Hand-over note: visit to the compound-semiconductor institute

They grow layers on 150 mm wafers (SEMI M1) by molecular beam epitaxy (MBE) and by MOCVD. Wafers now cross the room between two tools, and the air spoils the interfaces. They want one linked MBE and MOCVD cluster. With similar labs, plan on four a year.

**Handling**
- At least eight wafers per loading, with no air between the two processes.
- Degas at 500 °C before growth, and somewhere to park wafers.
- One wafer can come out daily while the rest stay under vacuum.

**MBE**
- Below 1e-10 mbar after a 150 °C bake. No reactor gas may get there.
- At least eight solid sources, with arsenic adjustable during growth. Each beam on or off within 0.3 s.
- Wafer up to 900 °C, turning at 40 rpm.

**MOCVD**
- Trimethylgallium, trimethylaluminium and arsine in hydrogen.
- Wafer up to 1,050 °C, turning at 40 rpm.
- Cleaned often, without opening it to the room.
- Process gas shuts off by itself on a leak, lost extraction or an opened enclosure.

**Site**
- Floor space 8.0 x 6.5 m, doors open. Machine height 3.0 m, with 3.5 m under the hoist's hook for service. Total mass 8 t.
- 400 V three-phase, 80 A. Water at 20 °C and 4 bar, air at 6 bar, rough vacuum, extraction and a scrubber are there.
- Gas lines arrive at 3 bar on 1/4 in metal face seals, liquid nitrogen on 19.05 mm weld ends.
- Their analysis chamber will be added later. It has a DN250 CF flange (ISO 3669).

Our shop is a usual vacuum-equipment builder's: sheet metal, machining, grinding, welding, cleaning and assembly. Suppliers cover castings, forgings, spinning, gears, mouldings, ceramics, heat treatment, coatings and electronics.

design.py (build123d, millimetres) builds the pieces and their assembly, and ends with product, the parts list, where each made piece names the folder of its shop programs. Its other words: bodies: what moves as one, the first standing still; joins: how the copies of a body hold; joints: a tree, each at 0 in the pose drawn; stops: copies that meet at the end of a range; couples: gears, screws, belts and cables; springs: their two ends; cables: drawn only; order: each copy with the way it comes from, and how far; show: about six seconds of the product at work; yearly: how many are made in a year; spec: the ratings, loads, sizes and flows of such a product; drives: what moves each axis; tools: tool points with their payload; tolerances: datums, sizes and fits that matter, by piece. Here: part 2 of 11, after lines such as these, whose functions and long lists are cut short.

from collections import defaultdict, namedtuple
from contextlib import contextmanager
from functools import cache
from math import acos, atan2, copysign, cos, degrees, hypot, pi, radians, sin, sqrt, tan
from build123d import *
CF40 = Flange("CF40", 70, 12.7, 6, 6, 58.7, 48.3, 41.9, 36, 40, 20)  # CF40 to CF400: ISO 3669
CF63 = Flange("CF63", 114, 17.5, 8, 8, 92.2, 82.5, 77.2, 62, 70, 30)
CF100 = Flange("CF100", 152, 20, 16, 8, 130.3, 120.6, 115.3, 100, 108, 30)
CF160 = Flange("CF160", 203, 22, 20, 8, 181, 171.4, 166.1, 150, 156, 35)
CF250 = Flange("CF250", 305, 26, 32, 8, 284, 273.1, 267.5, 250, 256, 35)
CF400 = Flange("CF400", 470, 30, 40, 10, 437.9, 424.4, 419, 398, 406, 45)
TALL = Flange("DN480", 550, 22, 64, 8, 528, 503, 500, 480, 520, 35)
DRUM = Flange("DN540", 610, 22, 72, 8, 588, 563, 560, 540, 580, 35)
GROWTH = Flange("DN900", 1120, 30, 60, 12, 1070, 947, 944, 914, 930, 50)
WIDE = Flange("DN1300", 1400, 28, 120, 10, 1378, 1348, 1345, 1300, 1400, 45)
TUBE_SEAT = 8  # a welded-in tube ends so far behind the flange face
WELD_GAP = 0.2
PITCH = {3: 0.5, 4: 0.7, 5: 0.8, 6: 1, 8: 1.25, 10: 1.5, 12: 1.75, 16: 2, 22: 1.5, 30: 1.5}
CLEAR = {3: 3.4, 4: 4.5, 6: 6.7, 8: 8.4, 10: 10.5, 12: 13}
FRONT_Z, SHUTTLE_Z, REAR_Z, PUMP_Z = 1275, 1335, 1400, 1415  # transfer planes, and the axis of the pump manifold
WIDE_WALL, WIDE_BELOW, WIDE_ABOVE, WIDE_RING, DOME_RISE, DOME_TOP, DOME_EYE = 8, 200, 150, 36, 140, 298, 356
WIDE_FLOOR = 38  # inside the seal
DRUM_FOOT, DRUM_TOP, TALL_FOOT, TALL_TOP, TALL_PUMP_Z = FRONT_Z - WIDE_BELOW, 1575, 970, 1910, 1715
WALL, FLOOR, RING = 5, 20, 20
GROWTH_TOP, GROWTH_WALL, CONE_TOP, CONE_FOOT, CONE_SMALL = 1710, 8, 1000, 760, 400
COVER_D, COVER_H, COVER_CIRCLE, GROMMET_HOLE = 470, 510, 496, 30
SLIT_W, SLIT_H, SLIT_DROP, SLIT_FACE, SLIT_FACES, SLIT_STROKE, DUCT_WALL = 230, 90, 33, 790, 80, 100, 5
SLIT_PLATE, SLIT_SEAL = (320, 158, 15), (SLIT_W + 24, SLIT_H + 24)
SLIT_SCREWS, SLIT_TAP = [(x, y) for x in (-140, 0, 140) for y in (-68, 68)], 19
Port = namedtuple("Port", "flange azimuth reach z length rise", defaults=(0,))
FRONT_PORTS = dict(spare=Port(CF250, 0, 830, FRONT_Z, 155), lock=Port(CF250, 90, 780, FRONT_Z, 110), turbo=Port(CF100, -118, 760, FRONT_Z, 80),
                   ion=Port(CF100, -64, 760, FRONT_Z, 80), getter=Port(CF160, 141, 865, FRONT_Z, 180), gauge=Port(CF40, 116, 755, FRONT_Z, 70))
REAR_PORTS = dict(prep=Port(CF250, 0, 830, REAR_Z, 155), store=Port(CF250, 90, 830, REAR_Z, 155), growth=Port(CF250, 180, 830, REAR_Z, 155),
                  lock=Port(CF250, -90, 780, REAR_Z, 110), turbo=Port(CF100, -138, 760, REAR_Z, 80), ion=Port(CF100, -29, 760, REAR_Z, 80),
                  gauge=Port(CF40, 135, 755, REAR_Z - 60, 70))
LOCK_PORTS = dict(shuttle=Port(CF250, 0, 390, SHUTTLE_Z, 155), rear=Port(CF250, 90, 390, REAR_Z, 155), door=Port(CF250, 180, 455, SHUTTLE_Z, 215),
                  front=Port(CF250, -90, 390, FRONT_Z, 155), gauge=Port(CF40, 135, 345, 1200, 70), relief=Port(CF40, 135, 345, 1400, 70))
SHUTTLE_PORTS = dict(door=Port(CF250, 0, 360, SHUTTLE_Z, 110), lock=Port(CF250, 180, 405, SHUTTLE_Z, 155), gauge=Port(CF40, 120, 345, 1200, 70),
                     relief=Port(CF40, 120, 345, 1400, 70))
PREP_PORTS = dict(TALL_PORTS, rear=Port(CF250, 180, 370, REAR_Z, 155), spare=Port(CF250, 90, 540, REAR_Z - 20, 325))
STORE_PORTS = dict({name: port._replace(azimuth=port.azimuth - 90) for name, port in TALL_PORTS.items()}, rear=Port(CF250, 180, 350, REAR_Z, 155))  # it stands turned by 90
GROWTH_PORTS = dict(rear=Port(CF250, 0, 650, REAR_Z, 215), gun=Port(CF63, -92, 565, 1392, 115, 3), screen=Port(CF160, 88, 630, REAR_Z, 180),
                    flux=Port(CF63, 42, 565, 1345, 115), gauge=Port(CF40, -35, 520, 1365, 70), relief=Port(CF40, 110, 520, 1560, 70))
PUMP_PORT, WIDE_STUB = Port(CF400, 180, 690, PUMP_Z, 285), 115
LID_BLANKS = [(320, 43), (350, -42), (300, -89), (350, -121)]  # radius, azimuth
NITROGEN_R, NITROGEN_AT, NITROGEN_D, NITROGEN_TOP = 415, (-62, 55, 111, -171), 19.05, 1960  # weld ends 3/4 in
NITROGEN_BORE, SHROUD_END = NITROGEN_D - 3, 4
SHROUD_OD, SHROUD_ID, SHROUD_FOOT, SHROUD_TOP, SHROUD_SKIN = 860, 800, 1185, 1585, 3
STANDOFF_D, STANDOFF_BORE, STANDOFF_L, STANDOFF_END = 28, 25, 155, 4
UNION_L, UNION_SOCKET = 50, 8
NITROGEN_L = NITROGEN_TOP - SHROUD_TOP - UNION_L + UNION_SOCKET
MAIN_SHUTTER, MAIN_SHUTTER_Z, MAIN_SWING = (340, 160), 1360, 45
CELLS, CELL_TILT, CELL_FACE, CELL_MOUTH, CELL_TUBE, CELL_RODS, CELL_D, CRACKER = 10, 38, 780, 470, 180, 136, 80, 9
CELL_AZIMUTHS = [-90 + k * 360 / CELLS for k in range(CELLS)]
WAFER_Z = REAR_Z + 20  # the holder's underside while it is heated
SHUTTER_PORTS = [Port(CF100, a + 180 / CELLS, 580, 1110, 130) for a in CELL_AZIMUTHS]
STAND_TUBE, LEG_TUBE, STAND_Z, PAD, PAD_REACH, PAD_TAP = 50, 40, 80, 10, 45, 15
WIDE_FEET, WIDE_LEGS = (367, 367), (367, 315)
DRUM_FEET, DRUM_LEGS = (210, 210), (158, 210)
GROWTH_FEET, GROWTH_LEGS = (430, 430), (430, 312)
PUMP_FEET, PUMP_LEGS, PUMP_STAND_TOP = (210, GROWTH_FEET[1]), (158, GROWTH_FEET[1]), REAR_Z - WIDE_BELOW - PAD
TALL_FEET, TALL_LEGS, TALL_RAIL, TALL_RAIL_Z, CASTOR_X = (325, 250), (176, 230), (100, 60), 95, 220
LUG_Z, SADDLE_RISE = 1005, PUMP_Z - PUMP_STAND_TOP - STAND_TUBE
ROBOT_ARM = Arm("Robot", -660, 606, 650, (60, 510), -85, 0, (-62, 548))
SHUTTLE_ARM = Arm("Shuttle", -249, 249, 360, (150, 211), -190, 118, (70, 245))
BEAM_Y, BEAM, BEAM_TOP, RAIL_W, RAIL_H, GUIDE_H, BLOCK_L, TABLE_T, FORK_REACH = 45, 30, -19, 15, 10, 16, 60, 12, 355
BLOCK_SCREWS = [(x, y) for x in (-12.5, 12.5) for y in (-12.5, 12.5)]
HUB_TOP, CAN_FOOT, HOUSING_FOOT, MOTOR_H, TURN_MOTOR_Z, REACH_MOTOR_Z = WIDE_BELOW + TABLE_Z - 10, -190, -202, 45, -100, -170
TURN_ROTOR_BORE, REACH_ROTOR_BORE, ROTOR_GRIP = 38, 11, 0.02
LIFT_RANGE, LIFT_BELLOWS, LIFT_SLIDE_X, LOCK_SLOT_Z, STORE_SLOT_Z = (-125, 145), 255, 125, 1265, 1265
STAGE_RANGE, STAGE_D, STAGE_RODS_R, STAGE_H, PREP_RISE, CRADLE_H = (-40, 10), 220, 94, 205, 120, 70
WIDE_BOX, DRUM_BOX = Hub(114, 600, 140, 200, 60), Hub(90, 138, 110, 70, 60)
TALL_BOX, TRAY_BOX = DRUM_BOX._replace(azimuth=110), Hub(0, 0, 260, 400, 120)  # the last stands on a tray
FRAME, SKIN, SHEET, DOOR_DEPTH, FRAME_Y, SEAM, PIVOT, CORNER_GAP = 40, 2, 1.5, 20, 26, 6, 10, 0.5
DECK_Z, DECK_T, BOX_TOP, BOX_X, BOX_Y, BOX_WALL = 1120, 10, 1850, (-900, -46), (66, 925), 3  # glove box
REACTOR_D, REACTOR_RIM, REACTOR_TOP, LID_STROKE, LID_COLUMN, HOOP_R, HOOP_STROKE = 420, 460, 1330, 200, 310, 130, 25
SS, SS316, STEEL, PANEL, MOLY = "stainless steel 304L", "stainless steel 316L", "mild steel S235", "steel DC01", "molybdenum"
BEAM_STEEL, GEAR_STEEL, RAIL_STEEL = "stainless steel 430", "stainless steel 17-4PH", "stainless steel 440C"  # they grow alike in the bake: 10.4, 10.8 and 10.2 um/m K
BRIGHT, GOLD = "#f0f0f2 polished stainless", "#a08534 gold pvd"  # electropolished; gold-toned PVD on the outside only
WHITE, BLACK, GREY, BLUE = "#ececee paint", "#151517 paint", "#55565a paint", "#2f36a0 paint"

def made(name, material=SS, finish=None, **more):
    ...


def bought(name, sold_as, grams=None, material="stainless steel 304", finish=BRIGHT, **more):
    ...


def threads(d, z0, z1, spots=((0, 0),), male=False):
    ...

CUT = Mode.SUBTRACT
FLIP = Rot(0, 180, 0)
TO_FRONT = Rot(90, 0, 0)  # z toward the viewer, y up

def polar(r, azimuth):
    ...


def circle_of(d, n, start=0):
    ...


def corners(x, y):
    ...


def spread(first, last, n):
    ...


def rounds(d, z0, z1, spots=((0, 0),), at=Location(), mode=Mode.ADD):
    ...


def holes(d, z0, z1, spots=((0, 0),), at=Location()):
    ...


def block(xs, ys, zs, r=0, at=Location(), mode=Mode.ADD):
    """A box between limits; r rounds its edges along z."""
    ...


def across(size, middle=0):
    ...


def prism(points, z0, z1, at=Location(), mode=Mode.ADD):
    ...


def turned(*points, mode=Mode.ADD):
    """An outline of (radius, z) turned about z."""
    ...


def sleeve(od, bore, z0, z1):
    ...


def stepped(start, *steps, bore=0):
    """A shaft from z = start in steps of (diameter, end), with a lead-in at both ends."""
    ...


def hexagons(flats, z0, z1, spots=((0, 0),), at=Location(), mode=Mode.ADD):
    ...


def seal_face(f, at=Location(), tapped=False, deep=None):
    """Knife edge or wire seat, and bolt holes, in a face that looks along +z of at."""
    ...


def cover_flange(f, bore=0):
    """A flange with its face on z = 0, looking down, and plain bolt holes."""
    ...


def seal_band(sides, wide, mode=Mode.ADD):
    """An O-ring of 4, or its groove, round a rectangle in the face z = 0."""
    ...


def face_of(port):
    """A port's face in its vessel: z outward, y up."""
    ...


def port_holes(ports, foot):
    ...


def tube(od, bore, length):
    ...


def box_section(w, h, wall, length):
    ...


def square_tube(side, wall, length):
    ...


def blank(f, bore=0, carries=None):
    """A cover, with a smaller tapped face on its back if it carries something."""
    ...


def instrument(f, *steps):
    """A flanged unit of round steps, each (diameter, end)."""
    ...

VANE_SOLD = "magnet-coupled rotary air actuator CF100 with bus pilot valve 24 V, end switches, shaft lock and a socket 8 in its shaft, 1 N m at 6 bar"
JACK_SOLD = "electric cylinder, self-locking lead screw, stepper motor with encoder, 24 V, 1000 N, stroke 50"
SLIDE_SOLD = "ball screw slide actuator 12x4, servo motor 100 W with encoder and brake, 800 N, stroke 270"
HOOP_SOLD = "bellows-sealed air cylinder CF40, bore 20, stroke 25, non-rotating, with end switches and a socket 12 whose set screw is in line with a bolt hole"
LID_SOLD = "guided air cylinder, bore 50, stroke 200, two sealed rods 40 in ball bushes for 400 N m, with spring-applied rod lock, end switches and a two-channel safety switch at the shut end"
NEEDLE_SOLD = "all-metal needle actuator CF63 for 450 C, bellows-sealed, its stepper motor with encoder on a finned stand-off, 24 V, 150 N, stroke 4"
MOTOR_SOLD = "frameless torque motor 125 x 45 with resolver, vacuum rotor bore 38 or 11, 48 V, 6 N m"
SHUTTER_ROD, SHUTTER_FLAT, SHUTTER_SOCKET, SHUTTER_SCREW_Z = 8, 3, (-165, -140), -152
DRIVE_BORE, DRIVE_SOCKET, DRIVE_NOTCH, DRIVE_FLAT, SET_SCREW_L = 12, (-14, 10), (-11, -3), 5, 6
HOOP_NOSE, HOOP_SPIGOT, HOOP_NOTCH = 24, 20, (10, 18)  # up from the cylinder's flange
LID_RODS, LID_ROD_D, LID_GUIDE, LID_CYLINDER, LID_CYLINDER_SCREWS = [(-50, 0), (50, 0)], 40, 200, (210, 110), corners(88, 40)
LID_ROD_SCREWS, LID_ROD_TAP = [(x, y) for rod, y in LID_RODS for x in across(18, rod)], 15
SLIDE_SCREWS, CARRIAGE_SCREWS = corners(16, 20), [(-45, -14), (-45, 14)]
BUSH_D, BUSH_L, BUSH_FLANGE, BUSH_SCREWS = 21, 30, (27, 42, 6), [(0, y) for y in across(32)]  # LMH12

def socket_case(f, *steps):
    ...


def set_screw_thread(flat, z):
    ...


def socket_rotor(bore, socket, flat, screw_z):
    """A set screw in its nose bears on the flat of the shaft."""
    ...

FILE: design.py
@bought("Shutter actuator case", VANE_SOLD, 3600)
def make_shutter_actuator_case():
    return socket_case(CF100, (110, 54), (30, 60))


@bought("Shutter actuator rotor", VANE_SOLD, 600, threads=set_screw_thread(SHUTTER_FLAT, SHUTTER_SCREW_Z))
def make_shutter_actuator_rotor():
    """Its shaft reaches past the port, where a key gets at the set screw."""
    return socket_rotor(SHUTTER_ROD, SHUTTER_SOCKET, SHUTTER_FLAT, SHUTTER_SCREW_Z)


@bought("Stage jack case", JACK_SOLD, 650, "aluminium", "aluminium", threads=threads(10, 0, -14, male=True))
def make_stage_jack_case():
    with BuildPart() as case:
        rounds(32, 0, 120)
        rounds(10, -14, 0)
        holes(24.1, 95 + STAGE_RANGE[0], 105 + STAGE_RANGE[1])
        holes(14.1, 100, 120)
    return case.part


@bought("Stage jack rod", JACK_SOLD, 110, threads=threads(6, STAGE_H - 40, STAGE_H - 54))
def make_stage_jack_rod():
    with BuildPart() as rod:
        rounds(24, 95, 105)
        rounds(14, 105, STAGE_H - 40)
        holes(6, STAGE_H - 54, STAGE_H - 40)
    return rod.part


@bought("Ball bush", "flanged linear ball bush LMH12, 12 x 21 x 30, stainless with a steel cage, with two screws M4", 80, threads=threads(4, 0, -6, BUSH_SCREWS, male=True))
def make_ball_bush():
    """The flange's underside on z = 0. It finds its place on the rod, and its screws then hold it both ways."""
    wide, long, thick = BUSH_FLANGE
    with BuildPart() as bush:
        block(across(wide), across(long), (0, thick), 13)
        rounds(BUSH_D, thick - BUSH_L, 0)
        holes(12.04, thick - BUSH_L, thick)
        captive_screws(4, BUSH_SCREWS, thick)
    return bush.part


@bought("Guide rod", "hardened stainless shaft 12 h6 x 230", 200)
def make_guide_rod():
    return tube(12, 0, 230)


@bought("Long guide rod", "hardened stainless shaft 12 h6 x 350", 305)
def make_long_guide_rod():
    return tube(12, 0, 350)


@bought("Lift slide case", SLIDE_SOLD, 4800, "aluminium", "aluminium", threads=threads(6, 0, -14, SLIDE_SCREWS))
def make_lift_slide_case():
    """It hangs from z = 0; the carriage looks toward -x."""
    run = (-LIFT_BELLOWS - 66 + LIFT_RANGE[0], -LIFT_BELLOWS - 16 + LIFT_RANGE[1])
    with BuildPart() as case:
        block(across(50), across(60), (-470, 0), 4)
        block(across(42), across(42), (-590, -470), 6)
        block(across(24.1), across(40.1), run, mode=CUT)
        block((-25, 0), across(20.1), run, mode=CUT)
        holes(6, -14, 0, SLIDE_SCREWS)
    return case.part


@bought("Lift slide carriage", SLIDE_SOLD, 500, "aluminium", "aluminium", threads=threads(6, -LIFT_BELLOWS - 16, -LIFT_BELLOWS - 32, CARRIAGE_SCREWS))
def make_lift_slide_carriage():
    top = -LIFT_BELLOWS - 16
    with BuildPart() as carriage:
        for xs, wide in ((across(24), 40), ((-26, 0), 20), ((-58, -25.5), 50)):
            block(xs, across(wide), (top - 50, top))
        holes(6, top - 16, top, CARRIAGE_SCREWS)
    return carriage.part


@bought("Hoop cylinder case", HOOP_SOLD, 900)
def make_hoop_cylinder_case():
    with BuildPart() as case:
        instrument(CF40, (40, 120))
        block(across(18.1), across(18.1), (60 - HOOP_STROKE, 75), mode=CUT)
        holes(14.1, 0, 40)
    return case.part


@bought("Hoop cylinder rod", HOOP_SOLD, 150, threads=set_screw_thread(DRIVE_FLAT, -sum(HOOP_NOTCH) / 2))
def make_hoop_cylinder_rod():
    with BuildPart() as rod:
        stepped(-HOOP_NOSE, (2 * (DRIVE_FLAT + SET_SCREW_L), -1), (14, 61))
        block(across(18), across(18), (60, 75))
        holes(DRIVE_BORE + 0.04, -HOOP_NOSE, HOOP_SPIGOT + 1 - HOOP_NOSE)
        holes(5, -DRIVE_FLAT - SET_SCREW_L - 1, 0, [(0, -sum(HOOP_NOTCH) / 2)], TO_FRONT)
    return rod.part


@bought("Lid cylinder case", LID_SOLD, 17000, "aluminium", "aluminium", threads=threads(8, 0, -24, LID_CYLINDER_SCREWS))
def make_lid_cylinder_case():
    """Its flange seals under the glove box's deck, with the same O-ring as the slit."""
    with BuildPart() as case:
        block(*map(across, LID_CYLINDER), (-LID_GUIDE - LID_STROKE - 35, 0), 6)
        block(*[across(side + 20) for side in SLIT_SEAL], (-20, 0), 20)
        block(across(150.1), across(50.1), (-LID_GUIDE - LID_STROKE - 20, -LID_GUIDE), mode=CUT)
        holes(LID_ROD_D + 0.04, -LID_GUIDE, 0, LID_RODS)
        holes(8, -24, 0, LID_CYLINDER_SCREWS)
        seal_band(SLIT_SEAL, 5.2, CUT)
    return case.part


LID_T = 30
LID_ROD_TOP = REACTOR_TOP + LID_T - DECK_Z + DECK_T


@bought("Lid cylinder rods", LID_SOLD, 13500, threads=threads(8, LID_ROD_TOP, LID_ROD_TOP - LID_ROD_TAP, LID_ROD_SCREWS))
def make_lid_cylinder_rods():
    foot = -LID_GUIDE - LID_STROKE
    with BuildPart() as rods:
        block(across(150), across(50), (foot - 20, foot))
        rounds(LID_ROD_D, foot, LID_ROD_TOP, LID_RODS)
        holes(8, LID_ROD_TOP - LID_ROD_TAP, LID_ROD_TOP, LID_ROD_SCREWS)
    return rods.part


RESERVOIR_L, NEEDLE_D, OUTLET_D, NEEDLE_GUIDE, CHARGE_THREAD, GUIDE_THREAD, STANDOFF_NECK = 186, 10, 7, 160, 16, 14, 32


@bought("Needle actuator case", NEEDLE_SOLD, 2600, threads=threads(CHARGE_THREAD, 0, -GUIDE_THREAD, male=True))
def make_needle_actuator_case():
    """The needle's guide opens above the charge, beside the hot seat."""
    with BuildPart() as case:
        instrument(CF63, (STANDOFF_NECK, 110), (70, 185))
        for z in spread(60, 100, 5):
            rounds(70, z, z + 2)
        stepped(-NEEDLE_GUIDE, (13, -GUIDE_THREAD), (CHARGE_THREAD, 1))
        block(across(16.1), across(16.1), (20, 39), mode=CUT)
        holes(NEEDLE_D + 0.1, -NEEDLE_GUIDE, 20)
    return case.part


@bought("Needle actuator needle", NEEDLE_SOLD, 160)
def make_needle_actuator_needle():
    with BuildPart() as needle:
        turned((0, -RESERVOIR_L - OUTLET_D), (NEEDLE_D / 2, NEEDLE_D - OUTLET_D - RESERVOIR_L), (NEEDLE_D / 2, 20), (0, 20))
        block(across(16), across(16), (20, 35))
    return needle.part


@bought("Motor stator", MOTOR_SOLD, 1900, "electrical steel", "blackened steel")
def make_motor_stator():
    return tube(125, 72, MOTOR_H)


@bought("Turn motor rotor", MOTOR_SOLD, 750)
def make_turn_motor_rotor():
    return tube(69, TURN_ROTOR_BORE, MOTOR_H)


@bought("Reach motor rotor", MOTOR_SOLD, 950)
def make_reach_motor_rotor():
    return tube(69, REACH_ROTOR_BORE, MOTOR_H)


def sold_bearing(size, grams):
    return dict(sold_as=f"ball bearing {size} C3 for ultra-high vacuum: 440C rings, silicon nitride balls, dry tungsten disulphide film", grams=grams,
                material="stainless steel 440C", finish="stainless")


def bearing_ring(bore, od, wide, outer):
    """One ring of a deep-groove ball bearing; the outer one takes in the balls, which run in the inner one's groove."""
    race, play = round(bore + 0.32 * (od - bore), 1) / 2, 0.02 * outer
    rim, track, first, last = (od if outer else bore) / 2, race - wide / 10, wide / 4 + play, 0.75 * wide - play
    with BuildPart() as ring:
        turned((rim, 0), *[(r + play, z) for r, z in ((race, 0), (race, first), (track, first), (track, last), (race, last), (race, wide))], (rim, wide))
    return ring.part


@bought("Turn bearing outer", **sold_bearing(6008, 110))
def make_turn_bearing_outer():
    return bearing_ring(40, 68, 15, True)


@bought("Turn bearing inner", **sold_bearing(6008, 60))
def make_turn_bearing_inner():
    return bearing_ring(40, 68, 15, False)


@bought("Reach bearing outer", **sold_bearing(6901, 6))
def make_reach_bearing_outer():
    return bearing_ring(12, 24, 6, True)


@bought("Reach bearing inner", **sold_bearing(6901, 4))
def make_reach_bearing_inner():
    return bearing_ring(12, 24, 6, False)


RAIL_SOLD = "profile rail size 15, hardened stainless 440C, dry lubricated"


def rail_ends(arm, upper):
    if upper:
        return arm.carriage - BLOCK_L / 2, arm.carriage + BLOCK_L / 2 + arm.stroke
    return arm.blocks[0] - BLOCK_L / 2 - arm.stroke, arm.blocks[1] + BLOCK_L / 2


def rail_screws(arm, upper):
    first, last = rail_ends(arm, upper)
    return [(round(x), 0) for x in spread(first + 30, last - 30, 2 + round((last - first) / 300))]


def profile_rail(arm, upper):
    with BuildPart() as rail:
        block(rail_ends(arm, upper), across(RAIL_W), (0, RAIL_H))
        for y in across(RAIL_W):
            block(rail_ends(arm, upper), across(3, y), (5, 8), mode=CUT)
        holes(CLEAR[3], 0, RAIL_H, rail_screws(arm, upper))
        holes(6, 5.5, RAIL_H, rail_screws(arm, upper))
    return rail.part


@bought("Robot lower rail", RAIL_SOLD, 1200, RAIL_STEEL)
def make_robot_lower_rail():
    return profile_rail(ROBOT_ARM, False)


@bought("Robot upper rail", RAIL_SOLD, 740, RAIL_STEEL)
def make_robot_upper_rail():
    return profile_rail(ROBOT_ARM, True)


@bought("Shuttle lower rail", RAIL_SOLD, 500, RAIL_STEEL)
def make_shuttle_lower_rail():
    return profile_rail(SHUTTLE_ARM, False)


@bought("Shuttle upper rail", RAIL_SOLD, 440, RAIL_STEEL)
def make_shuttle_upper_rail():
    return profile_rail(SHUTTLE_ARM, True)


@bought("Rail block", RAIL_SOLD, 95, RAIL_STEEL, threads=threads(3, GUIDE_H, GUIDE_H - 5, BLOCK_SCREWS))
def make_rail_block():
    with BuildPart() as runner:
        block(across(BLOCK_L), across(32), (4, GUIDE_H))
        block(across(BLOCK_L), across(RAIL_W + 0.06), (0, RAIL_H + 0.03), mode=CUT)
        for y in across(RAIL_W + 0.06):
            block(across(BLOCK_L), across(3, y), (5.03, 7.97))
        holes(3, GUIDE_H - 5, GUIDE_H, BLOCK_SCREWS)
    return runner.part


# ---------------------------------------------------------------- stands

LEG_FOOT, TRAY_T, AIR_UNIT_AT, AIR_UNIT_SCREWS = STAND_Z + STAND_TUBE, 3, (120, 340), [(-25, 0), (25, 0)]
STATION, STATION_SCREWS, STATION_Z = (130, 60, 50), [(-56, 0), (56, 0)], 850  # stop buttons
COOLER_AT, COOLER_SCREWS, COOLER_PORTS, COOLER_H = (0, 390), [(-95, 0), (95, 0)], spread(-60, 60, 4), 90  # the cells' water manifold
TALL_LEG_FOOT = TALL_RAIL_Z + TALL_RAIL[1]


def pad_screws(legs):
    return [polar(hypot(x, y) - PAD_REACH, degrees(atan2(y, x))) for x, y in corners(*legs)]


def box_screws(box):
    return [tuple((Rot(0, 0, box.azimuth) * Pos(box.radius + x, y)).position)[:2] for x, y in corners(box.long / 2 - 12, box.wide / 2 - 12)]


PUMP_TRAY_SCREWS = [*box_screws(TRAY_BOX), *[(AIR_UNIT_AT[0] + x, AIR_UNIT_AT[1]) for x, y in AIR_UNIT_SCREWS]]


def stand_tube(length):
    return square_tube(STAND_TUBE, 3, length)


def leg_tube(top):
    """From the base of a stand up to the pad under a vessel."""
    return square_tube(LEG_TUBE, 3, top - PAD - LEG_FOOT)


@bought("Stand foot", "levelling foot M16x90 with lock nut, plate 80", 420, "steel", BLACK, threads=threads(16, STAND_Z, STAND_Z + 30, male=True))
def make_stand_foot():
    """The lock nut is run up to the stand."""
    with BuildPart() as foot:
        turned((0, 0), (42, 0), (42, 12), (30, 22), (8, 28), (8, STAND_Z + 30), (0, STAND_Z + 30))
        hexagons(24, 26, 40)
        hexagons(24, STAND_Z - 13, STAND_Z)
    return foot.part


@bought("Castor", "swivel castor 55 with stem M16, 150 kg", 600, "steel", BLACK, threads=threads(16, STAND_Z, TALL_RAIL_Z - 1, male=True))
def make_castor():
    """It hangs clear of the floor once the feet are down."""
    crown, axle = STAND_Z - 10, (20, 36)
    with BuildPart() as castor:
        rounds(16, STAND_Z, TALL_RAIL_Z - 1)
        rounds(56, crown, STAND_Z)
        for y in across(40):
            prism([(-22, crown), (24, crown), (30, 31), (12, 27)], y - 2, y + 2, TO_FRONT)
        rounds(55, -16, 16, [axle], TO_FRONT)
        rounds(10, -24, 24, [axle], TO_FRONT)
    return castor.part


@made("Corner block", STEEL, BLACK)
def make_corner_block():
    with BuildPart() as corner:
        block(across(STAND_TUBE), across(STAND_TUBE), (0, STAND_TUBE))
        holes(16, 0, STAND_TUBE)
    return corner.part


@made("Leg pad", STEEL, BLACK)
def make_leg_pad():
    with BuildPart() as pad:
        block((-PAD_REACH - 15, 32), across(64), (0, PAD), 18)
        holes(11, 0, PAD, [(-PAD_REACH, 0)])
    return pad.part


@made("Castor pad", STEEL, BLACK)
def make_castor_pad():
    with BuildPart() as pad:
        block(across(2 * TALL_FEET[0]), across(FRAME), (0, TALL_RAIL_Z - STAND_Z))
        holes(16, 0, TALL_RAIL_Z - STAND_Z, [(s * x, 0) for s in (-1, 1) for x in (CASTOR_X, TALL_FEET[0] - 20)])
    return pad.part


@made("Wide stand ring", STEEL, BLACK)
def make_wide_stand_ring():
    with BuildPart() as ring:
        sleeve(1050, 840, 0, PAD)
        holes(11, 0, PAD, pad_screws(WIDE_LEGS))
    return ring.part


@made("Tall stand ring", STEEL, BLACK)
def make_tall_stand_ring():
    """Its ears are welded between the legs."""
    with BuildPart() as ring:
        rounds(TALL.tube, 0, PAD)
        for x in across(2 * TALL_LEGS[0]):
            block(across(28, x), across(2 * TALL_LEGS[1] - FRAME), (0, PAD))
        holes(420, 0, PAD)
        holes(11, 0, PAD, pad_screws(TALL_LEGS))
    return ring.part


@made("Drip tray", STEEL, BLACK)
def make_drip_tray():
    with BuildPart() as tray:
        block(across(2 * GROWTH_FEET[0] - STAND_TUBE - 2), across(2 * GROWTH_FEET[1] + 30), (0, TRAY_T), 5)
        holes(6, 0, TRAY_T, box_screws(TRAY_BOX))
        holes(6, 0, TRAY_T, COOLER_SCREWS, Pos(*COOLER_AT))
    return tray.part


@made("Pump tray", STEEL, BLACK)
def make_pump_tray():
    """The looms rise through its slot from the cable trunk."""
    with BuildPart() as tray:
        block(across(2 * PUMP_FEET[0] + 20), across(2 * PUMP_FEET[1] - 100), (0, TRAY_T), 5)
        block((STAND_TUBE / 2 - PUMP_FEET[0], -60), across(170), (0, TRAY_T), 20, mode=CUT)
        holes(6, 0, TRAY_T, PUMP_TRAY_SCREWS)
    return tray.part


@made("Wide stand rail", STEEL, BLACK)
def make_wide_stand_rail():
    return stand_tube(2 * WIDE_FEET[0] - STAND_TUBE)


@made("Drum stand rail", STEEL, BLACK)
def make_drum_stand_rail():
    return stand_tube(2 * DRUM_FEET[0] - STAND_TUBE)


@made("Growth stand rail", STEEL, BLACK)
def make_growth_stand_rail():
    return stand_tube(2 * GROWTH_FEET[0] - STAND_TUBE)


@made("Stand leg", STEEL, BLACK)
def make_stand_leg():
    return leg_tube(DRUM_FOOT)


@made("Rear stand leg", STEEL, BLACK)
def make_rear_stand_leg():
    return leg_tube(REAR_Z - WIDE_BELOW)


@made("Growth stand leg", STEEL, BLACK)
def make_growth_stand_leg():
    return leg_tube(LUG_Z)


@made("Pump saddle", STEEL, BLACK)
def make_pump_saddle():
    """It carries a tube of the size CF250."""
    with BuildPart() as saddle:
        block(across(220), (0, SADDLE_RISE - 90), across(10))
        holes(CF250.tube + WELD_GAP, -5, 5, [(0, SADDLE_RISE)])
    return saddle.part


@made("Station pad", STEEL, BLACK)
def make_station_pad():
    with BuildPart() as pad:
        block(*map(across, STATION[:2]), (0, PAD), 5)
        holes(6, 0, PAD, STATION_SCREWS)
    return pad.part


@made("Tall stand leg", STEEL, BLACK)
def make_tall_stand_leg():
    """Its pointed end stands up beside the vessel."""
    length = TALL_FOOT + 110 - TALL_LEG_FOOT
    with BuildPart() as leg:
        box_section(FRAME, FRAME, 3, length)
        split(bisect_by=Plane(Pos(0, -FRAME / 2, length) * Rot(-60, 0, 0)), keep=Keep.BOTTOM)
    return leg.part


def mitred_rail(half, stems=()):
    """Along z about its middle; +x is the outside of the frame."""
    w, h = TALL_RAIL
    with BuildPart() as rail:
        with Locations((0, 0, -half - w / 2)):
            add(rectangle_tube(w, h, 2 * half + w))
        for s in (-1, 1):
            prism([(w, s * (half + w)), (-w, s * (half - w)), (-w, s * (half + w))], -h, h, TO_FRONT, CUT)
        if stems:
            holes(18, -h, h, [(0, z) for z in stems], TO_FRONT)
    return rail.part


def rectangle_tube(w, h, length, wall=3):
    with BuildPart() as piece:
        box_section(w, h, wall, length)
    return piece.part


@made("Tall stand long rail", STEEL, BLACK)
def make_tall_stand_long_rail():
    return mitred_rail(TALL_FEET[0], across(2 * TALL_FEET[0] - 40))


@made("Tall stand short rail", STEEL, BLACK)
def make_tall_stand_short_rail():
    return mitred_rail(TALL_FEET[1])


# ---------------------------------------------------------------- transfer chambers

WIDE_SHELL_H, WIDE_SPIGOT = WIDE_BELOW + WIDE_ABOVE - WIDE.thick - WIDE_RING, WIDE.bore - 4
SLIT_PORT = Port(None, 180, SLIT_FACE, FRONT_Z - SLIT_DROP, 118)
COVER_SCREWS, WIDE_EYES = circle_of(COVER_CIRCLE, 3, 30), circle_of(1200, 3, 15)  # eye bolts lift the floor
DUCT = (SLIT_W + 2 * DUCT_WALL, SLIT_H + 2 * DUCT_WALL)


def duct_hole(zs, at):
    block(across(DUCT[0] + WELD_GAP), across(DUCT[1] + WELD_GAP), zs, 2 * DUCT_WALL, at, CUT)


@made("Transfer floor")
def make_transfer_floor():
    with BuildPart() as floor:
        sleeve(WIDE.od, CF160.bore, 0, WIDE.thick)
        sleeve(WIDE_SPIGOT, CF160.bore, 0, WIDE_FLOOR)
        seal_face(WIDE, Pos(0, 0, WIDE.thick))
        seal_face(CF160, FLIP, tapped=True)
        holes(10, 0, PAD_TAP, pad_screws(WIDE_LEGS))
        holes(6, 0, 21, [*COVER_SCREWS, *box_screws(WIDE_BOX)])
        holes(12, WIDE_FLOOR - 24, WIDE_FLOOR, WIDE_EYES)
    return floor.part


def rim_ring(f, high):
    with BuildPart() as ring:
        sleeve(f.od, f.bore, -high, 0)
        seal_face(f, tapped=True)
    return ring.part


@made("Transfer rim")
def make_transfer_rim():
    """Like the other vessels' rims, it is faced and tapped once the vessel is welded."""
    return rim_ring(WIDE, WIDE_RING)


@made("Front transfer shell")
def make_front_transfer_shell():
    foot = FRONT_Z + WIDE_ABOVE - WIDE_SHELL_H
    with BuildPart() as shell:
        sleeve(WIDE.tube, WIDE.tube - 2 * WIDE_WALL, 0, WIDE_SHELL_H)
        port_holes(FRONT_PORTS.values(), foot)
        duct_hole((-200, 0), Pos(0, 0, -foot) * face_of(SLIT_PORT))
    return shell.part


def ported_shell(od, wall, foot, top, ports):
    with BuildPart() as shell:
        sleeve(od, od - 2 * wall, 0, top - foot)
        port_holes(ports, foot)
    return shell.part


@made("Rear transfer shell")
def make_rear_transfer_shell():
    return ported_shell(WIDE.tube, WIDE_WALL, REAR_Z + WIDE_ABOVE - WIDE_SHELL_H, REAR_Z + WIDE_ABOVE, REAR_PORTS.values())


@made("Transfer dome")
def make_transfer_dome():
    rim, eye = WIDE.od / 2, (DOME_EYE + WELD_GAP) / 2
    centre = (DOME_RISE**2 + eye**2 - rim**2) / (2 * DOME_RISE)
    crown = hypot(rim, centre)
    inner = crown - WIDE_WALL
    with BuildPart() as dome:
        with BuildSketch(Plane.XZ):
            with BuildLine():
                inner_eye, inner_rim = (eye, centre + sqrt(inner**2 - eye**2)), (sqrt(inner**2 - centre**2), 0)
                RadiusArc((eye, DOME_RISE), (rim, 0), crown)
                Line((rim, 0), inner_rim)
                RadiusArc(inner_eye, inner_rim, inner)
                Line(inner_eye, (eye, DOME_RISE))
            make_face()
        revolve(axis=Axis.Z)
    return dome.part


@made("Dome ring")
def make_dome_ring():
    return rim_ring(CF250._replace(od=DOME_EYE), CF250.thick)


@made("Door blank")
def make_door_blank():
    return blank(CF250)


@made("Drive cover")
def make_drive_cover():
    with BuildPart() as cover:
        sleeve(COVER_D, COVER_D - 2 * SHEET, 0, COVER_H - 3 - SHEET)
        holes(GROMMET_HOLE, -COVER_D, 0, [(0, COVER_H - SHEET + MOTOR_LEADS_Z)], TO_FRONT)
    return cover.part


@bought("Grommet", "rubber grommet for a hole of 30, bore 22", 8, "rubber EPDM", "black rubber")
def make_grommet():
    neck = GROMMET_HOLE / 2
    with BuildPart() as grommet:
        turned((11, -8), (neck - 1, -8), (neck + 0.8, -2.2), (neck, -2.2), (neck, 0.2), (neck + 4, 0.2), (neck + 4, 4), (11, 4))
    return grommet.part


@made("Drive cover ring")
def make_drive_cover_ring():
    with BuildPart() as ring:
        sleeve(COVER_CIRCLE + 20, COVER_D - 10, 0, 3)
        holes(CLEAR[6], 0, 3, COVER_SCREWS)
    return ring.part


@made("Drive cover base")
def make_drive_cover_base():
    with BuildPart() as base:
        sleeve(COVER_D, 40, 0, SHEET)
        holes(10, 0, SHEET, circle_of(300, 24))  # vents
    return base.part


@made("Slit duct")
def make_slit_duct():
    return rectangle_tube(*DUCT, SLIT_PORT.length - TUBE_SEAT, DUCT_WALL)


@made("Slit flange")
def make_slit_flange():
    w, h, thick = SLIT_PLATE
    with BuildPart() as flange:
        block(across(w), across(h), (-thick, 0), 10)
        block(across(SLIT_W), across(SLIT_H), (-thick, 0), DUCT_WALL, mode=CUT)
        duct_hole((-thick, -TUBE_SEAT), Location())
        seal_band(SLIT_SEAL, 5.2, CUT)
        holes(9, -thick, 0, SLIT_SCREWS)
    return flange.part


@bought("Slit seal", "O-ring 221 x 4 FKM, as squeezed in its groove", 16, "rubber FKM", "black rubber")
def make_slit_seal():
    with BuildPart() as seal:
        seal_band(SLIT_SEAL, 4.2)
    return seal.part


# ---------------------------------------------------------------- locks and tall chambers

DRUM_SHELL = (DRUM.tube, WALL, DRUM_FOOT + FLOOR, DRUM_TOP - DRUM.thick - RING)
TALL_SHELL = (TALL.tube, WALL, TALL_FOOT + FLOOR, TALL_TOP - TALL.thick - RING)
PLUG_D, PLUG_IN, PLUG_TOP = 12, 20, 42  # the small weld-in feedthrough
STORE_PLUGS = [Port(CF40._replace(tube=PLUG_D), 70, TALL.tube / 2, z, WALL) for z in (1790, 1825)]  # for the turnover's two motors
LOCK_PLUG = Port(CF40._replace(tube=PLUG_D), 135, DRUM.tube / 2, 1300, WALL)  # for the loading slide's switch
LOCK_PUMP, SHUTTLE_PUMP = (-175, 0), (45, -45)
SHUTTLE_POSTS = [(-225, 20), (-195, -78), (-90, -78)]
LOCK_FLOOR = (DRUM.tube, DRUM_LEGS, [(CF100, (0, 0)), (CF100, LOCK_PUMP)], DRUM_BOX)
SHUTTLE_FLOOR = (DRUM.tube, DRUM_LEGS, [(CF63, (-SHUTTLE_ARM.pinion, 0)), (CF160, SHUTTLE_PUMP)], DRUM_BOX)
TALL_FLOOR = (TALL.tube, TALL_LEGS, [(CF100, (0, 0))], TALL_BOX)
LAMP_D, LID_EDGE, LID_EYES, EYE_TAP = 25, 2, circle_of(340, 2, 130), 16  # eye bolts M10 lift the lids


def vessel_floor(d, legs, faces, box=None):
    """A floor plate with tapped faces underneath, each (flange, place)."""
    with BuildPart() as floor:
        rounds(d, 0, FLOOR)
        for f, spot in faces:
            holes(f.bore, 0, FLOOR, [spot])
            seal_face(f, Pos(*spot) * FLIP, tapped=True)
        if legs:
            holes(10, 0, PAD_TAP, pad_screws(legs))
            holes(6, 0, 14, box_screws(box))
    return floor.part


@made("Load lock floor")
def make_load_lock_floor():
    return vessel_floor(*LOCK_FLOOR)


@made("Shuttle lock floor")
def make_shuttle_lock_floor():
    return vessel_floor(*SHUTTLE_FLOOR)


@made("Tall floor")
def make_tall_floor():
    return vessel_floor(*TALL_FLOOR)


@made("Load lock shell")
def make_load_lock_shell():
    return ported_shell(*DRUM_SHELL, [*LOCK_PORTS.values(), LOCK_PLUG])


@made("Shuttle lock shell")
def make_shuttle_lock_shell():
    return ported_shell(*DRUM_SHELL, SHUTTLE_PORTS.values())


@made("Preparation shell")
def make_preparation_shell():
    return ported_shell(*TALL_SHELL, PREP_PORTS.values())


@made("Storage shell")
def make_storage_shell():
    return ported_shell(*TALL_SHELL, [*STORE_PORTS.values(), *STORE_PLUGS])


@made("Drum rim")
def make_drum_rim():
    return rim_ring(DRUM, RING)


@made("Tall rim")
def make_tall_rim():
    return rim_ring(TALL, RING)


@made("Drum lid")
def make_drum_lid():
    with BuildPart() as lid:
        cover_flange(DRUM, LAMP_D + WELD_GAP)
        chamfer(lid.edges().group_by(Axis.Z)[-1].sort_by(SortBy.LENGTH)[-1], LID_EDGE)
        holes(10, DRUM.thick - EYE_TAP, DRUM.thick, LID_EYES)
    return lid.part


@bought("Bake lamp", "weld-in quartz bake lamp with thermocouple, 230 V 500 W", 450)
def make_bake_lamp():
    with BuildPart() as lamp:
        turned((0, -DRUM.thick), (LAMP_D / 2, -DRUM.thick), (LAMP_D / 2, 0), (20, 0), (20, 10), (11, 10), (11, 190), (14, 190), (14, 235), (0, 235))
    return lamp.part


def stage_lid(f):
    with BuildPart() as lid:
        add(blank(f, carries=CF100))
        holes(10, f.thick - EYE_TAP, f.thick, LID_EYES)
    return lid.part


@made("Tall lid")
def make_tall_lid():
    return stage_lid(TALL)


@made("Blank CF100")
def make_blank_cf100():
    return blank(CF100)


# ---------------------------------------------------------------- growth vessel

LID_FOOT = GROWTH_TOP - GROWTH.thick
GROWTH_EYES, GROWTH_EYE_TAP = circle_of(990, 3, 20), 22  # for eye bolts M16
GROWTH_SHELL = (GROWTH.tube, GROWTH_WALL, CONE_TOP, LID_FOOT - GROWTH.thick, [*GROWTH_PORTS.values(), PUMP_PORT, *SHUTTER_PORTS])
LID_PORTS = [*LID_BLANKS, MAIN_SHUTTER, *[(NITROGEN_R, a) for a in NITROGEN_AT]]


def cell_face(azimuth, distance=CELL_FACE):
    """A place on a cell's axis, so far from the wafer's centre; z points away from the wafer."""
    way = Vector(*polar(sin(radians(CELL_TILT)), azimuth), -cos(radians(CELL_TILT)))
    return Location(Plane(Vector(0, 0, WAFER_Z) + way * distance, (*polar(1, azimuth + 90), 0), way))


@made("Growth shell", finish=GOLD)
def make_growth_shell():
    return ported_shell(*GROWTH_SHELL)

@made("Growth cone", finish=GOLD)
def make_growth_cone():
    high, large, small = CONE_TOP - CONE_FOOT, GROWTH.tube / 2, CONE_SMALL / 2
    level = GROWTH_WALL * hypot(high, large - small) / high
    with BuildPart() as cone:
        turned((small - level, 0), (small, 0), (large, high), (large - level, high))
        for azimuth in CELL_AZIMUTHS:
            holes(CF160.tube + WELD_GAP, 0, -CELL_TUBE - 30, at=Pos(0, 0, -CONE_FOOT) * cell_face(azimuth))
    return cone.part


SOURCE_SHROUD_PIPES = circle_of(260, 2, 0)


@made("Growth floor", finish=GOLD)
def make_growth_floor():
    with BuildPart() as floor:
        add(vessel_floor(CONE_SMALL, None, [(CF63, (0, 0))]))
        holes(STANDOFF_D + WELD_GAP, 0, FLOOR, SOURCE_SHROUD_PIPES)
    return floor.part


@made("Growth rim", finish=GOLD)
def make_growth_rim():
    return rim_ring(GROWTH, GROWTH.thick)


@made("Growth lid", finish=GOLD)
def make_growth_lid():
    with BuildPart() as lid:
        cover_flange(GROWTH, CF400.tube + WELD_GAP)
        holes(CF63.tube + WELD_GAP, 0, GROWTH.thick, [polar(*spot) for spot in LID_PORTS])
        holes(16, GROWTH.thick - GROWTH_EYE_TAP, GROWTH.thick, GROWTH_EYES)
    return lid.part


@made("Growth lug", finish=GOLD)
def make_growth_lug():
    leg = hypot(*GROWTH_LEGS)
    with BuildPart() as lug:
        block((-80, 32), across(70), (0, 25))
        holes(GROWTH.tube, 0, 25, [(-leg, 0)])
        holes(10, 0, 25, [(-PAD_REACH, 0)])
    return lug.part


@made("Pump neck", finish=GOLD)
def make_pump_neck():
    """Its inner end follows the vessel's wall."""
    with BuildPart() as neck:
        sleeve(CF400.tube, CF400.bore, 0, PUMP_PORT.length - WIDE_STUB)
        holes(GROWTH.bore - 2, -CF400.od, CF400.od, [(0, PUMP_PORT.length - PUMP_PORT.reach)], TO_FRONT)
    return neck.part


@made("Growth blank CF63", finish=GOLD)
def make_growth_blank_cf63():
    return blank(CF63)


@made("Stage flange")
def make_stage_flange():
    return stage_lid(CF400)


@made("Nitrogen flange")
def make_nitrogen_flange():
    return blank(CF63, STANDOFF_D + WELD_GAP)


@made("Nitrogen standoff")
def make_nitrogen_standoff():
    """A cold pipe is welded to its far end only: vacuum lies between them, and the pipe is long enough to follow its shroud as that shrinks."""
    with BuildPart() as standoff:
        sleeve(STANDOFF_D, NITROGEN_D + WELD_GAP, 0, STANDOFF_L)
        holes(STANDOFF_BORE, 0, STANDOFF_L - STANDOFF_END)
    return standoff.part


@bought("Nitrogen union", "face seal union 3/4 in with nickel gasket and weld sockets", 230, SS316)
def make_nitrogen_union():
    """With it undone the shroud comes off, and the pipe draws up through port and gasket."""
    with BuildPart() as union:
        rounds(25, 0, UNION_L)
        hexagons(33, 11, 20)
        hexagons(38, 22, 39)
        holes(NITROGEN_BORE, 0, UNION_L)
        for z in (0, UNION_L - UNION_SOCKET):
            holes(NITROGEN_D + WELD_GAP, z, z + UNION_SOCKET)
    return union.part


@made("Nitrogen pipe")
def make_nitrogen_pipe():
    """Four rise through the lid; one more takes the liquid low into each shroud."""
    return tube(NITROGEN_D, NITROGEN_BORE, NITROGEN_L)


# The two liquid nitrogen shrouds are annular tanks
SHROUD_WINDOWS = [(GROWTH_PORTS["rear"], CF250), (PUMP_PORT, CF250), (GROWTH_PORTS["screen"], CF250),
                  (GROWTH_PORTS["gun"]._replace(z=REAR_Z, rise=0), CF63), (GROWTH_PORTS["flux"], CF63)]
SHROUD_H = SHROUD_TOP - SHROUD_FOOT - 2 * SHROUD_END
SHROUD_SLEEVE, SLEEVE_PROUD = {CF250: 56, CF63: 36}, 2
JACKET_INNER, JACKET_OUTER = 114, 140
SOURCE_SHROUD_OD, SOURCE_SHROUD_ID, SOURCE_SHROUD_Z, SOURCE_SHROUD_H, SOURCE_PIPE_Z = 380, JACKET_OUTER + WELD_GAP, 800, 220, 575


def shroud_wall(od):
    with BuildPart() as wall:
        sleeve(od, od - 2 * SHROUD_SKIN, 0, SHROUD_H)
        for port, f in SHROUD_WINDOWS:
            holes(f.tube + WELD_GAP, 0, 300 - port.reach, at=Pos(0, 0, -SHROUD_FOOT - SHROUD_END) * face_of(port))
    return wall.part


@made("Shroud outer wall")
def make_shroud_outer_wall():
    return shroud_wall(SHROUD_OD)


@made("Shroud inner wall")
def make_shroud_inner_wall():
    return shroud_wall(SHROUD_ID + 2 * SHROUD_SKIN)


def shroud_end(od, bore, pipes=()):
    with BuildPart() as end:
        sleeve(od, bore, 0, SHROUD_END)
        if pipes:
            holes(NITROGEN_D + WELD_GAP, 0, SHROUD_END, pipes)
    return end.part


@made("Shroud foot ring")
def make_shroud_foot_ring():
    return shroud_end(SHROUD_OD, SHROUD_ID)


@made("Shroud top ring")
def make_shroud_top_ring():
    return shroud_end(SHROUD_OD, SHROUD_ID, [polar(NITROGEN_R, a) for a in NITROGEN_AT])


def sleeve_start(f):
    """From the vessel's axis to a sleeve's inner end."""
    return int(sqrt(SHROUD_ID**2 - f.tube**2) / 2) - 0.5


@made("Shroud sleeve CF250")
def make_shroud_sleeve_cf250():
    """Its outer end follows the shroud's wall, and stands out only for the weld."""
    with BuildPart() as window:
        sleeve(CF250.tube, CF250.bore, 0, SHROUD_SLEEVE[CF250])
        rounds(SHROUD_OD + 2 * SLEEVE_PROUD, -CF250.od, CF250.od, [(0, -sleeve_start(CF250))], TO_FRONT, Mode.INTERSECT)
    return window.part


@made("Shroud sleeve CF63")
def make_shroud_sleeve_cf63():
    return tube(CF63.tube, CF63.bore, SHROUD_SLEEVE[CF63])


@made("Source shroud outer wall")
def make_source_shroud_outer_wall():
    return tube(SOURCE_SHROUD_OD, SOURCE_SHROUD_OD - 2 * SHROUD_SKIN, SOURCE_SHROUD_H)


@made("Source shroud foot ring")
def make_source_shroud_foot_ring():
    return shroud_end(SOURCE_SHROUD_OD, SOURCE_SHROUD_ID, SOURCE_SHROUD_PIPES)


@made("Source shroud top ring")
def make_source_shroud_top_ring():
    return shroud_end(SOURCE_SHROUD_OD, SOURCE_SHROUD_ID)


@made("Source shroud vent")
def make_source_shroud_vent():
    """A standpipe that reaches to just under the top ring."""
    return tube(NITROGEN_D, NITROGEN_BORE, SOURCE_SHROUD_Z + SOURCE_SHROUD_H - 11 - SOURCE_PIPE_Z)


# ---------------------------------------------------------------- effusion cells and shutters

CELL_L = CELL_FACE - CELL_MOUTH
FOIL, CELL_RECESS, CELL_SOCKET, CELL_STUB = 0.5, 3, 16, 30
CELL_ROD_SPOTS, CELL_LEADS, CELL_BORE, LIP_SEAT = circle_of(68, 3, 90), circle_of(22, 4, 45), CELL_D - 2 * FOIL, CELL_L - 5
CELL_PLUGS, CELL_PLUG_TOP = circle_of(54, 2), 185
SHIELD_WINDOWS, SHIELD_WINDOW = 6, (24, CELL_RODS - 40, 8)  # wide, long, corners
CRACKER_TUBE, CRACKER_THREAD, CRACKER_PLUG, RESERVOIR_D, CAP_T, BAND_T = 12, 14, (0, 48), 100, 22, 4
NECK_BORE, POT_FOOT, OUTLET_Z, RESERVOIR_FLOOR = CELL_STUB - 2, 74, 92, 98
JACKET_BORE, JACKET_WALL, JACKET_L, JACKET_END = 108, 2, CELL_L - 10, 3
JACKET_PIPE, JACKET_PIPE_BORE, JACKET_PIPE_Z, JACKET_PIPE_R, JACKET_AZIMUTHS = 8, 6, CF160.thick / 2, 62.5, dict(inlet=252, outlet=72)
JACKET_PIPES = {end: polar(JACKET_PIPE_R, azimuth) for end, azimuth in JACKET_AZIMUTHS.items()}
COUPLING_TUBE, COUPLING_L, CRANK_OUT, CRANK_Z, CRANK_H, CRANK_BEND = 150, 195, 63, 30, 62, 16
CAP_Z, CAP_BAND_L, CHARGE_D, CHARGE_L, CHARGE_WALL = RESERVOIR_FLOOR + RESERVOIR_L, 38, 60, 140, 3
LAGGING_D, LAGGING_END, LAGGING_ROOM = 200, 22, (POT_FOOT - 1, CAP_Z + 24)
LAGGING_SCREWS = [(z, 50) for z in (LAGGING_ROOM[0] - LAGGING_END / 2, LAGGING_ROOM[1] + LAGGING_END / 2)]
BAND_MIDDLES = POT_FOOT + 60, CAP_Z - CAP_T + CAP_BAND_L / 2


@made("Cell flange")
def make_cell_flange():
    with BuildPart() as flange:
        cover_flange(CF160, CELL_STUB + WELD_GAP)
        holes(CELL_D + WELD_GAP, 0, CELL_RECESS)
        holes(6, 0, CELL_SOCKET, CELL_ROD_SPOTS)
        holes(JACKET_PIPE + WELD_GAP, 0, CF160.thick, JACKET_PIPES.values())
    return flange.part


@made("Cracker flange")
def make_cracker_flange():
    with BuildPart() as flange:
        add(make_cell_flange())
        holes(PLUG_D + WELD_GAP, 0, CF160.thick, [CRACKER_PLUG])
    return flange.part


@made("Jacket liner")
def make_jacket_liner():
    """Each cell stands in a water jacket, which takes its heat and screens it from its neighbours; the liner's collar shuts the far end."""
    bore, wall, collar, end = JACKET_BORE / 2, JACKET_INNER / 2, JACKET_OUTER / 2, JACKET_L + JACKET_END
    with BuildPart() as liner:
        turned((bore, 0), (wall, 0), (wall, JACKET_L), (collar, JACKET_L), (collar, end), (bore, end))
    return liner.part


@made("Jacket tube")
def make_jacket_tube():
    """One more is the source shroud's inner wall, through which the pyrometer looks."""
    return tube(JACKET_OUTER, JACKET_OUTER - 2 * JACKET_WALL, JACKET_L)


@made("Jacket outlet")
def make_jacket_outlet():
    """It draws from the jacket's upper end, so that no air stays there."""
    return tube(JACKET_PIPE, JACKET_PIPE_BORE, JACKET_PIPE_Z + JACKET_L - 6)


@bought("Water coupling", "stainless quick coupling for hose 8 with a self-sealing socket, its plug on a weld tube 8 x 150", 75, SS316)
def make_water_coupling():
    """It stands beyond the feedthrough's guard, where a hand draws back its sleeve."""
    with BuildPart() as coupling:
        rounds(JACKET_PIPE, 0, COUPLING_TUBE)
        stepped(COUPLING_TUBE, (12, COUPLING_TUBE + 8), (18, COUPLING_L - 10), (12, COUPLING_L))
        holes(JACKET_PIPE_BORE, 0, COUPLING_L)
    return coupling.part


@made("Cracker water pipe")
def make_cracker_water_pipe():
    """It leads out between two bolts and round the reservoir's insulation."""
    with BuildPart() as pipe:
        with BuildLine(Plane.XZ) as run:
            FilletPolyline((0, 0), (0, CRANK_Z), (CRANK_OUT, CRANK_Z), (CRANK_OUT, CRANK_H), radius=CRANK_BEND)
        with BuildSketch() as wall:
            Circle(JACKET_PIPE / 2)
            Circle(JACKET_PIPE_BORE / 2, mode=CUT)
        sweep(wall.sketch, run.line)
    return pipe.part


@made("Cell shield", "tantalum")
def make_cell_shield():
    """Rolled foil, vacuum-brazed into the flange with gold-nickel; windows keep the heat from it."""
    wide, long, corner = SHIELD_WINDOW
    with BuildPart() as shield:
        sleeve(CELL_D, CELL_BORE, 0, CELL_L + CELL_RECESS)
        for k in range(SHIELD_WINDOWS):
            block(across(wide), across(long, CELL_RODS / 2), (0, CELL_D), corner, Rot(0, 0, k * 360 / SHIELD_WINDOWS) * TO_FRONT, CUT)
    return shield.part


@bought("Cell heater", "tantalum filament cage in boron nitride rings on three knurled rods, two zones with thermocouples, 60 V 1000 W", 480, "tantalum", "white plastic")
def make_cell_heater():
    """The feedthrough's leads plug into the base ring; a strap leads from each to its filament."""
    with BuildPart() as heater:
        sleeve(CELL_BORE - 0.6, CRACKER_TUBE + 1, CELL_RODS, CELL_RODS + 4)
        for z in spread(CELL_RODS, LIP_SEAT - 4, 4)[1:]:
            sleeve(CELL_BORE - 0.6, 56.4, z, z + 4)
        rounds(1.5, CELL_RODS + 2, LIP_SEAT - 2, circle_of(64, 12, 15))
        rounds(6.08, 2 - CELL_SOCKET, LIP_SEAT - 2, CELL_ROD_SPOTS)
        for k in range(4):
            block((8, 34), across(6), (CELL_RODS + 4, CELL_RODS + 6), at=Rot(0, 0, 45 + 90 * k))
        holes(3, CELL_RODS, CELL_RODS + 6, CELL_LEADS)
    return heater.part


@made("Crucible", "ceramic PBN", "white plastic")
def make_crucible():
    """250 cc; the lip's underside on z = 0, the mouth up."""
    lip = CELL_BORE / 2 - 1
    with BuildPart() as crucible:
        turned((0, -150), (22, -150), (28, -6), (28, 0), (lip, 0), (lip, 1), (27, 1), (27, -6), (21, -149), (0, -149))
        fillet(crucible.edges().filter_by(GeomType.CIRCLE).sort_by(Axis.Z)[1], 7)
        fillet(crucible.edges().filter_by(GeomType.CIRCLE).sort_by(Axis.Z)[0], 8)
    return crucible.part


@bought("Cell feedthrough", "weld-in power and thermocouple feedthrough with plug guard, 4 x 20 A", 900)
def make_cell_feedthrough():
    with BuildPart() as feedthrough:
        turned((0, 0), (CELL_STUB / 2, 0), (CELL_STUB / 2, CF160.thick), (30, CF160.thick), (30, 45), (55, 45), (55, 150), (50, 155), (0, 155))
        rounds(24, 155, CELL_PLUG_TOP, CELL_PLUGS)
        rounds(3, -CELL_RODS - 8, 0, CELL_LEADS)
    return feedthrough.part


@made("Cracker reservoir")
def make_cracker_reservoir():
    """The heated pot of the valved source stands off the flange on a thin neck; the needle seats in its floor, which carries the cracker tube."""
    top, outer, socket, stub = RESERVOIR_FLOOR + RESERVOIR_L - CAP_T, RESERVOIR_D / 2, CRACKER_TUBE / 2, CELL_STUB / 2
    with BuildPart() as pot:
        turned((NECK_BORE / 2, 0), (stub, 0), (stub, CF160.thick), (stub + 1, CF160.thick), (stub + 1, POT_FOOT), (outer, POT_FOOT), (outer, top), (outer - 4, top),
               (outer - 4, RESERVOIR_FLOOR), (OUTLET_D / 2, RESERVOIR_FLOOR), (OUTLET_D / 2, OUTLET_Z), (socket, OUTLET_Z), (socket, POT_FOOT), (NECK_BORE / 2, POT_FOOT))
    return pot.part


@made("Cracker tube", "tantalum", threads=threads(CRACKER_TUBE, -POT_FOOT - CRACKER_THREAD, -POT_FOOT, male=True))
def make_cracker_tube():
    """The vapour is cracked on its way through the hot cage."""
    with BuildPart() as pipe:
        stepped(-POT_FOOT - CRACKER_THREAD, (CRACKER_TUBE, LIP_SEAT), bore=6)
    return pipe.part


@bought("Conduit heater", "tantalum filament in a boron nitride sleeve 20 x 12 with thermocouple, 60 V 200 W", 110, "tantalum", "white plastic")
def make_conduit_heater():
    """It keeps the cracker tube hotter than the charge from the valve's seat to the cage."""
    return tube(20, CRACKER_TUBE + 0.1, POT_FOOT + CELL_RODS)


@bought("Small feedthrough", "weld-in power and thermocouple feedthrough 12, 6 x 10 A", 80)
def make_small_feedthrough():
    with BuildPart() as feedthrough:
        stepped(-PLUG_IN, (PLUG_D, CF160.thick), (18, PLUG_TOP))
    return feedthrough.part


BAND_SCREW_Y = CF63.od / 2 + 11


def cross_threads(spots, first, last):
    """M6 along x, at each (z, y)."""
    return [{"male": False, "d": 6, "pitch": PITCH[6], "from": [first, y, z], "to": [last, y, z]} for z, y in spots]


@bought("Reservoir heater", "stepped band heater 100/114 x 226, three zones with thermocouples, 60 V 700 W", 950, threads=cross_threads([(z, BAND_SCREW_Y) for z in BAND_MIDDLES], -2, -10))
def make_reservoir_heater():
    """One zone sets the charge's temperature; the others keep the valve's seat, and the cap with the needle's bellows, 20 K hotter, so that no arsenic settles there."""
    step, top = CAP_Z - CAP_T, CAP_Z - CAP_T + CAP_BAND_L
    with BuildPart() as band:
        stepped(POT_FOOT, (RESERVOIR_D + 2 * BAND_T, step - BAND_T), (CF63.od + 2 * BAND_T, top))
        for d, z in zip((RESERVOIR_D, CF63.od), BAND_MIDDLES):
            block(across(36), (-d / 2 - 24, 0), across(30, z), 3)
            block(across(20), (0, BAND_SCREW_Y + 7), across(24, z), 3)
        holes(RESERVOIR_D, POT_FOOT, step)
        holes(CF63.od, step, top)
        block(across(4), (0, CF63.od), (POT_FOOT, top), mode=CUT)
        for d, xs in ((CLEAR[6], (-10, 0)), (6, (0, 10))):
            holes(d, *xs, [(z, BAND_SCREW_Y) for z in BAND_MIDDLES], Rot(0, -90, 0))
    return band.part
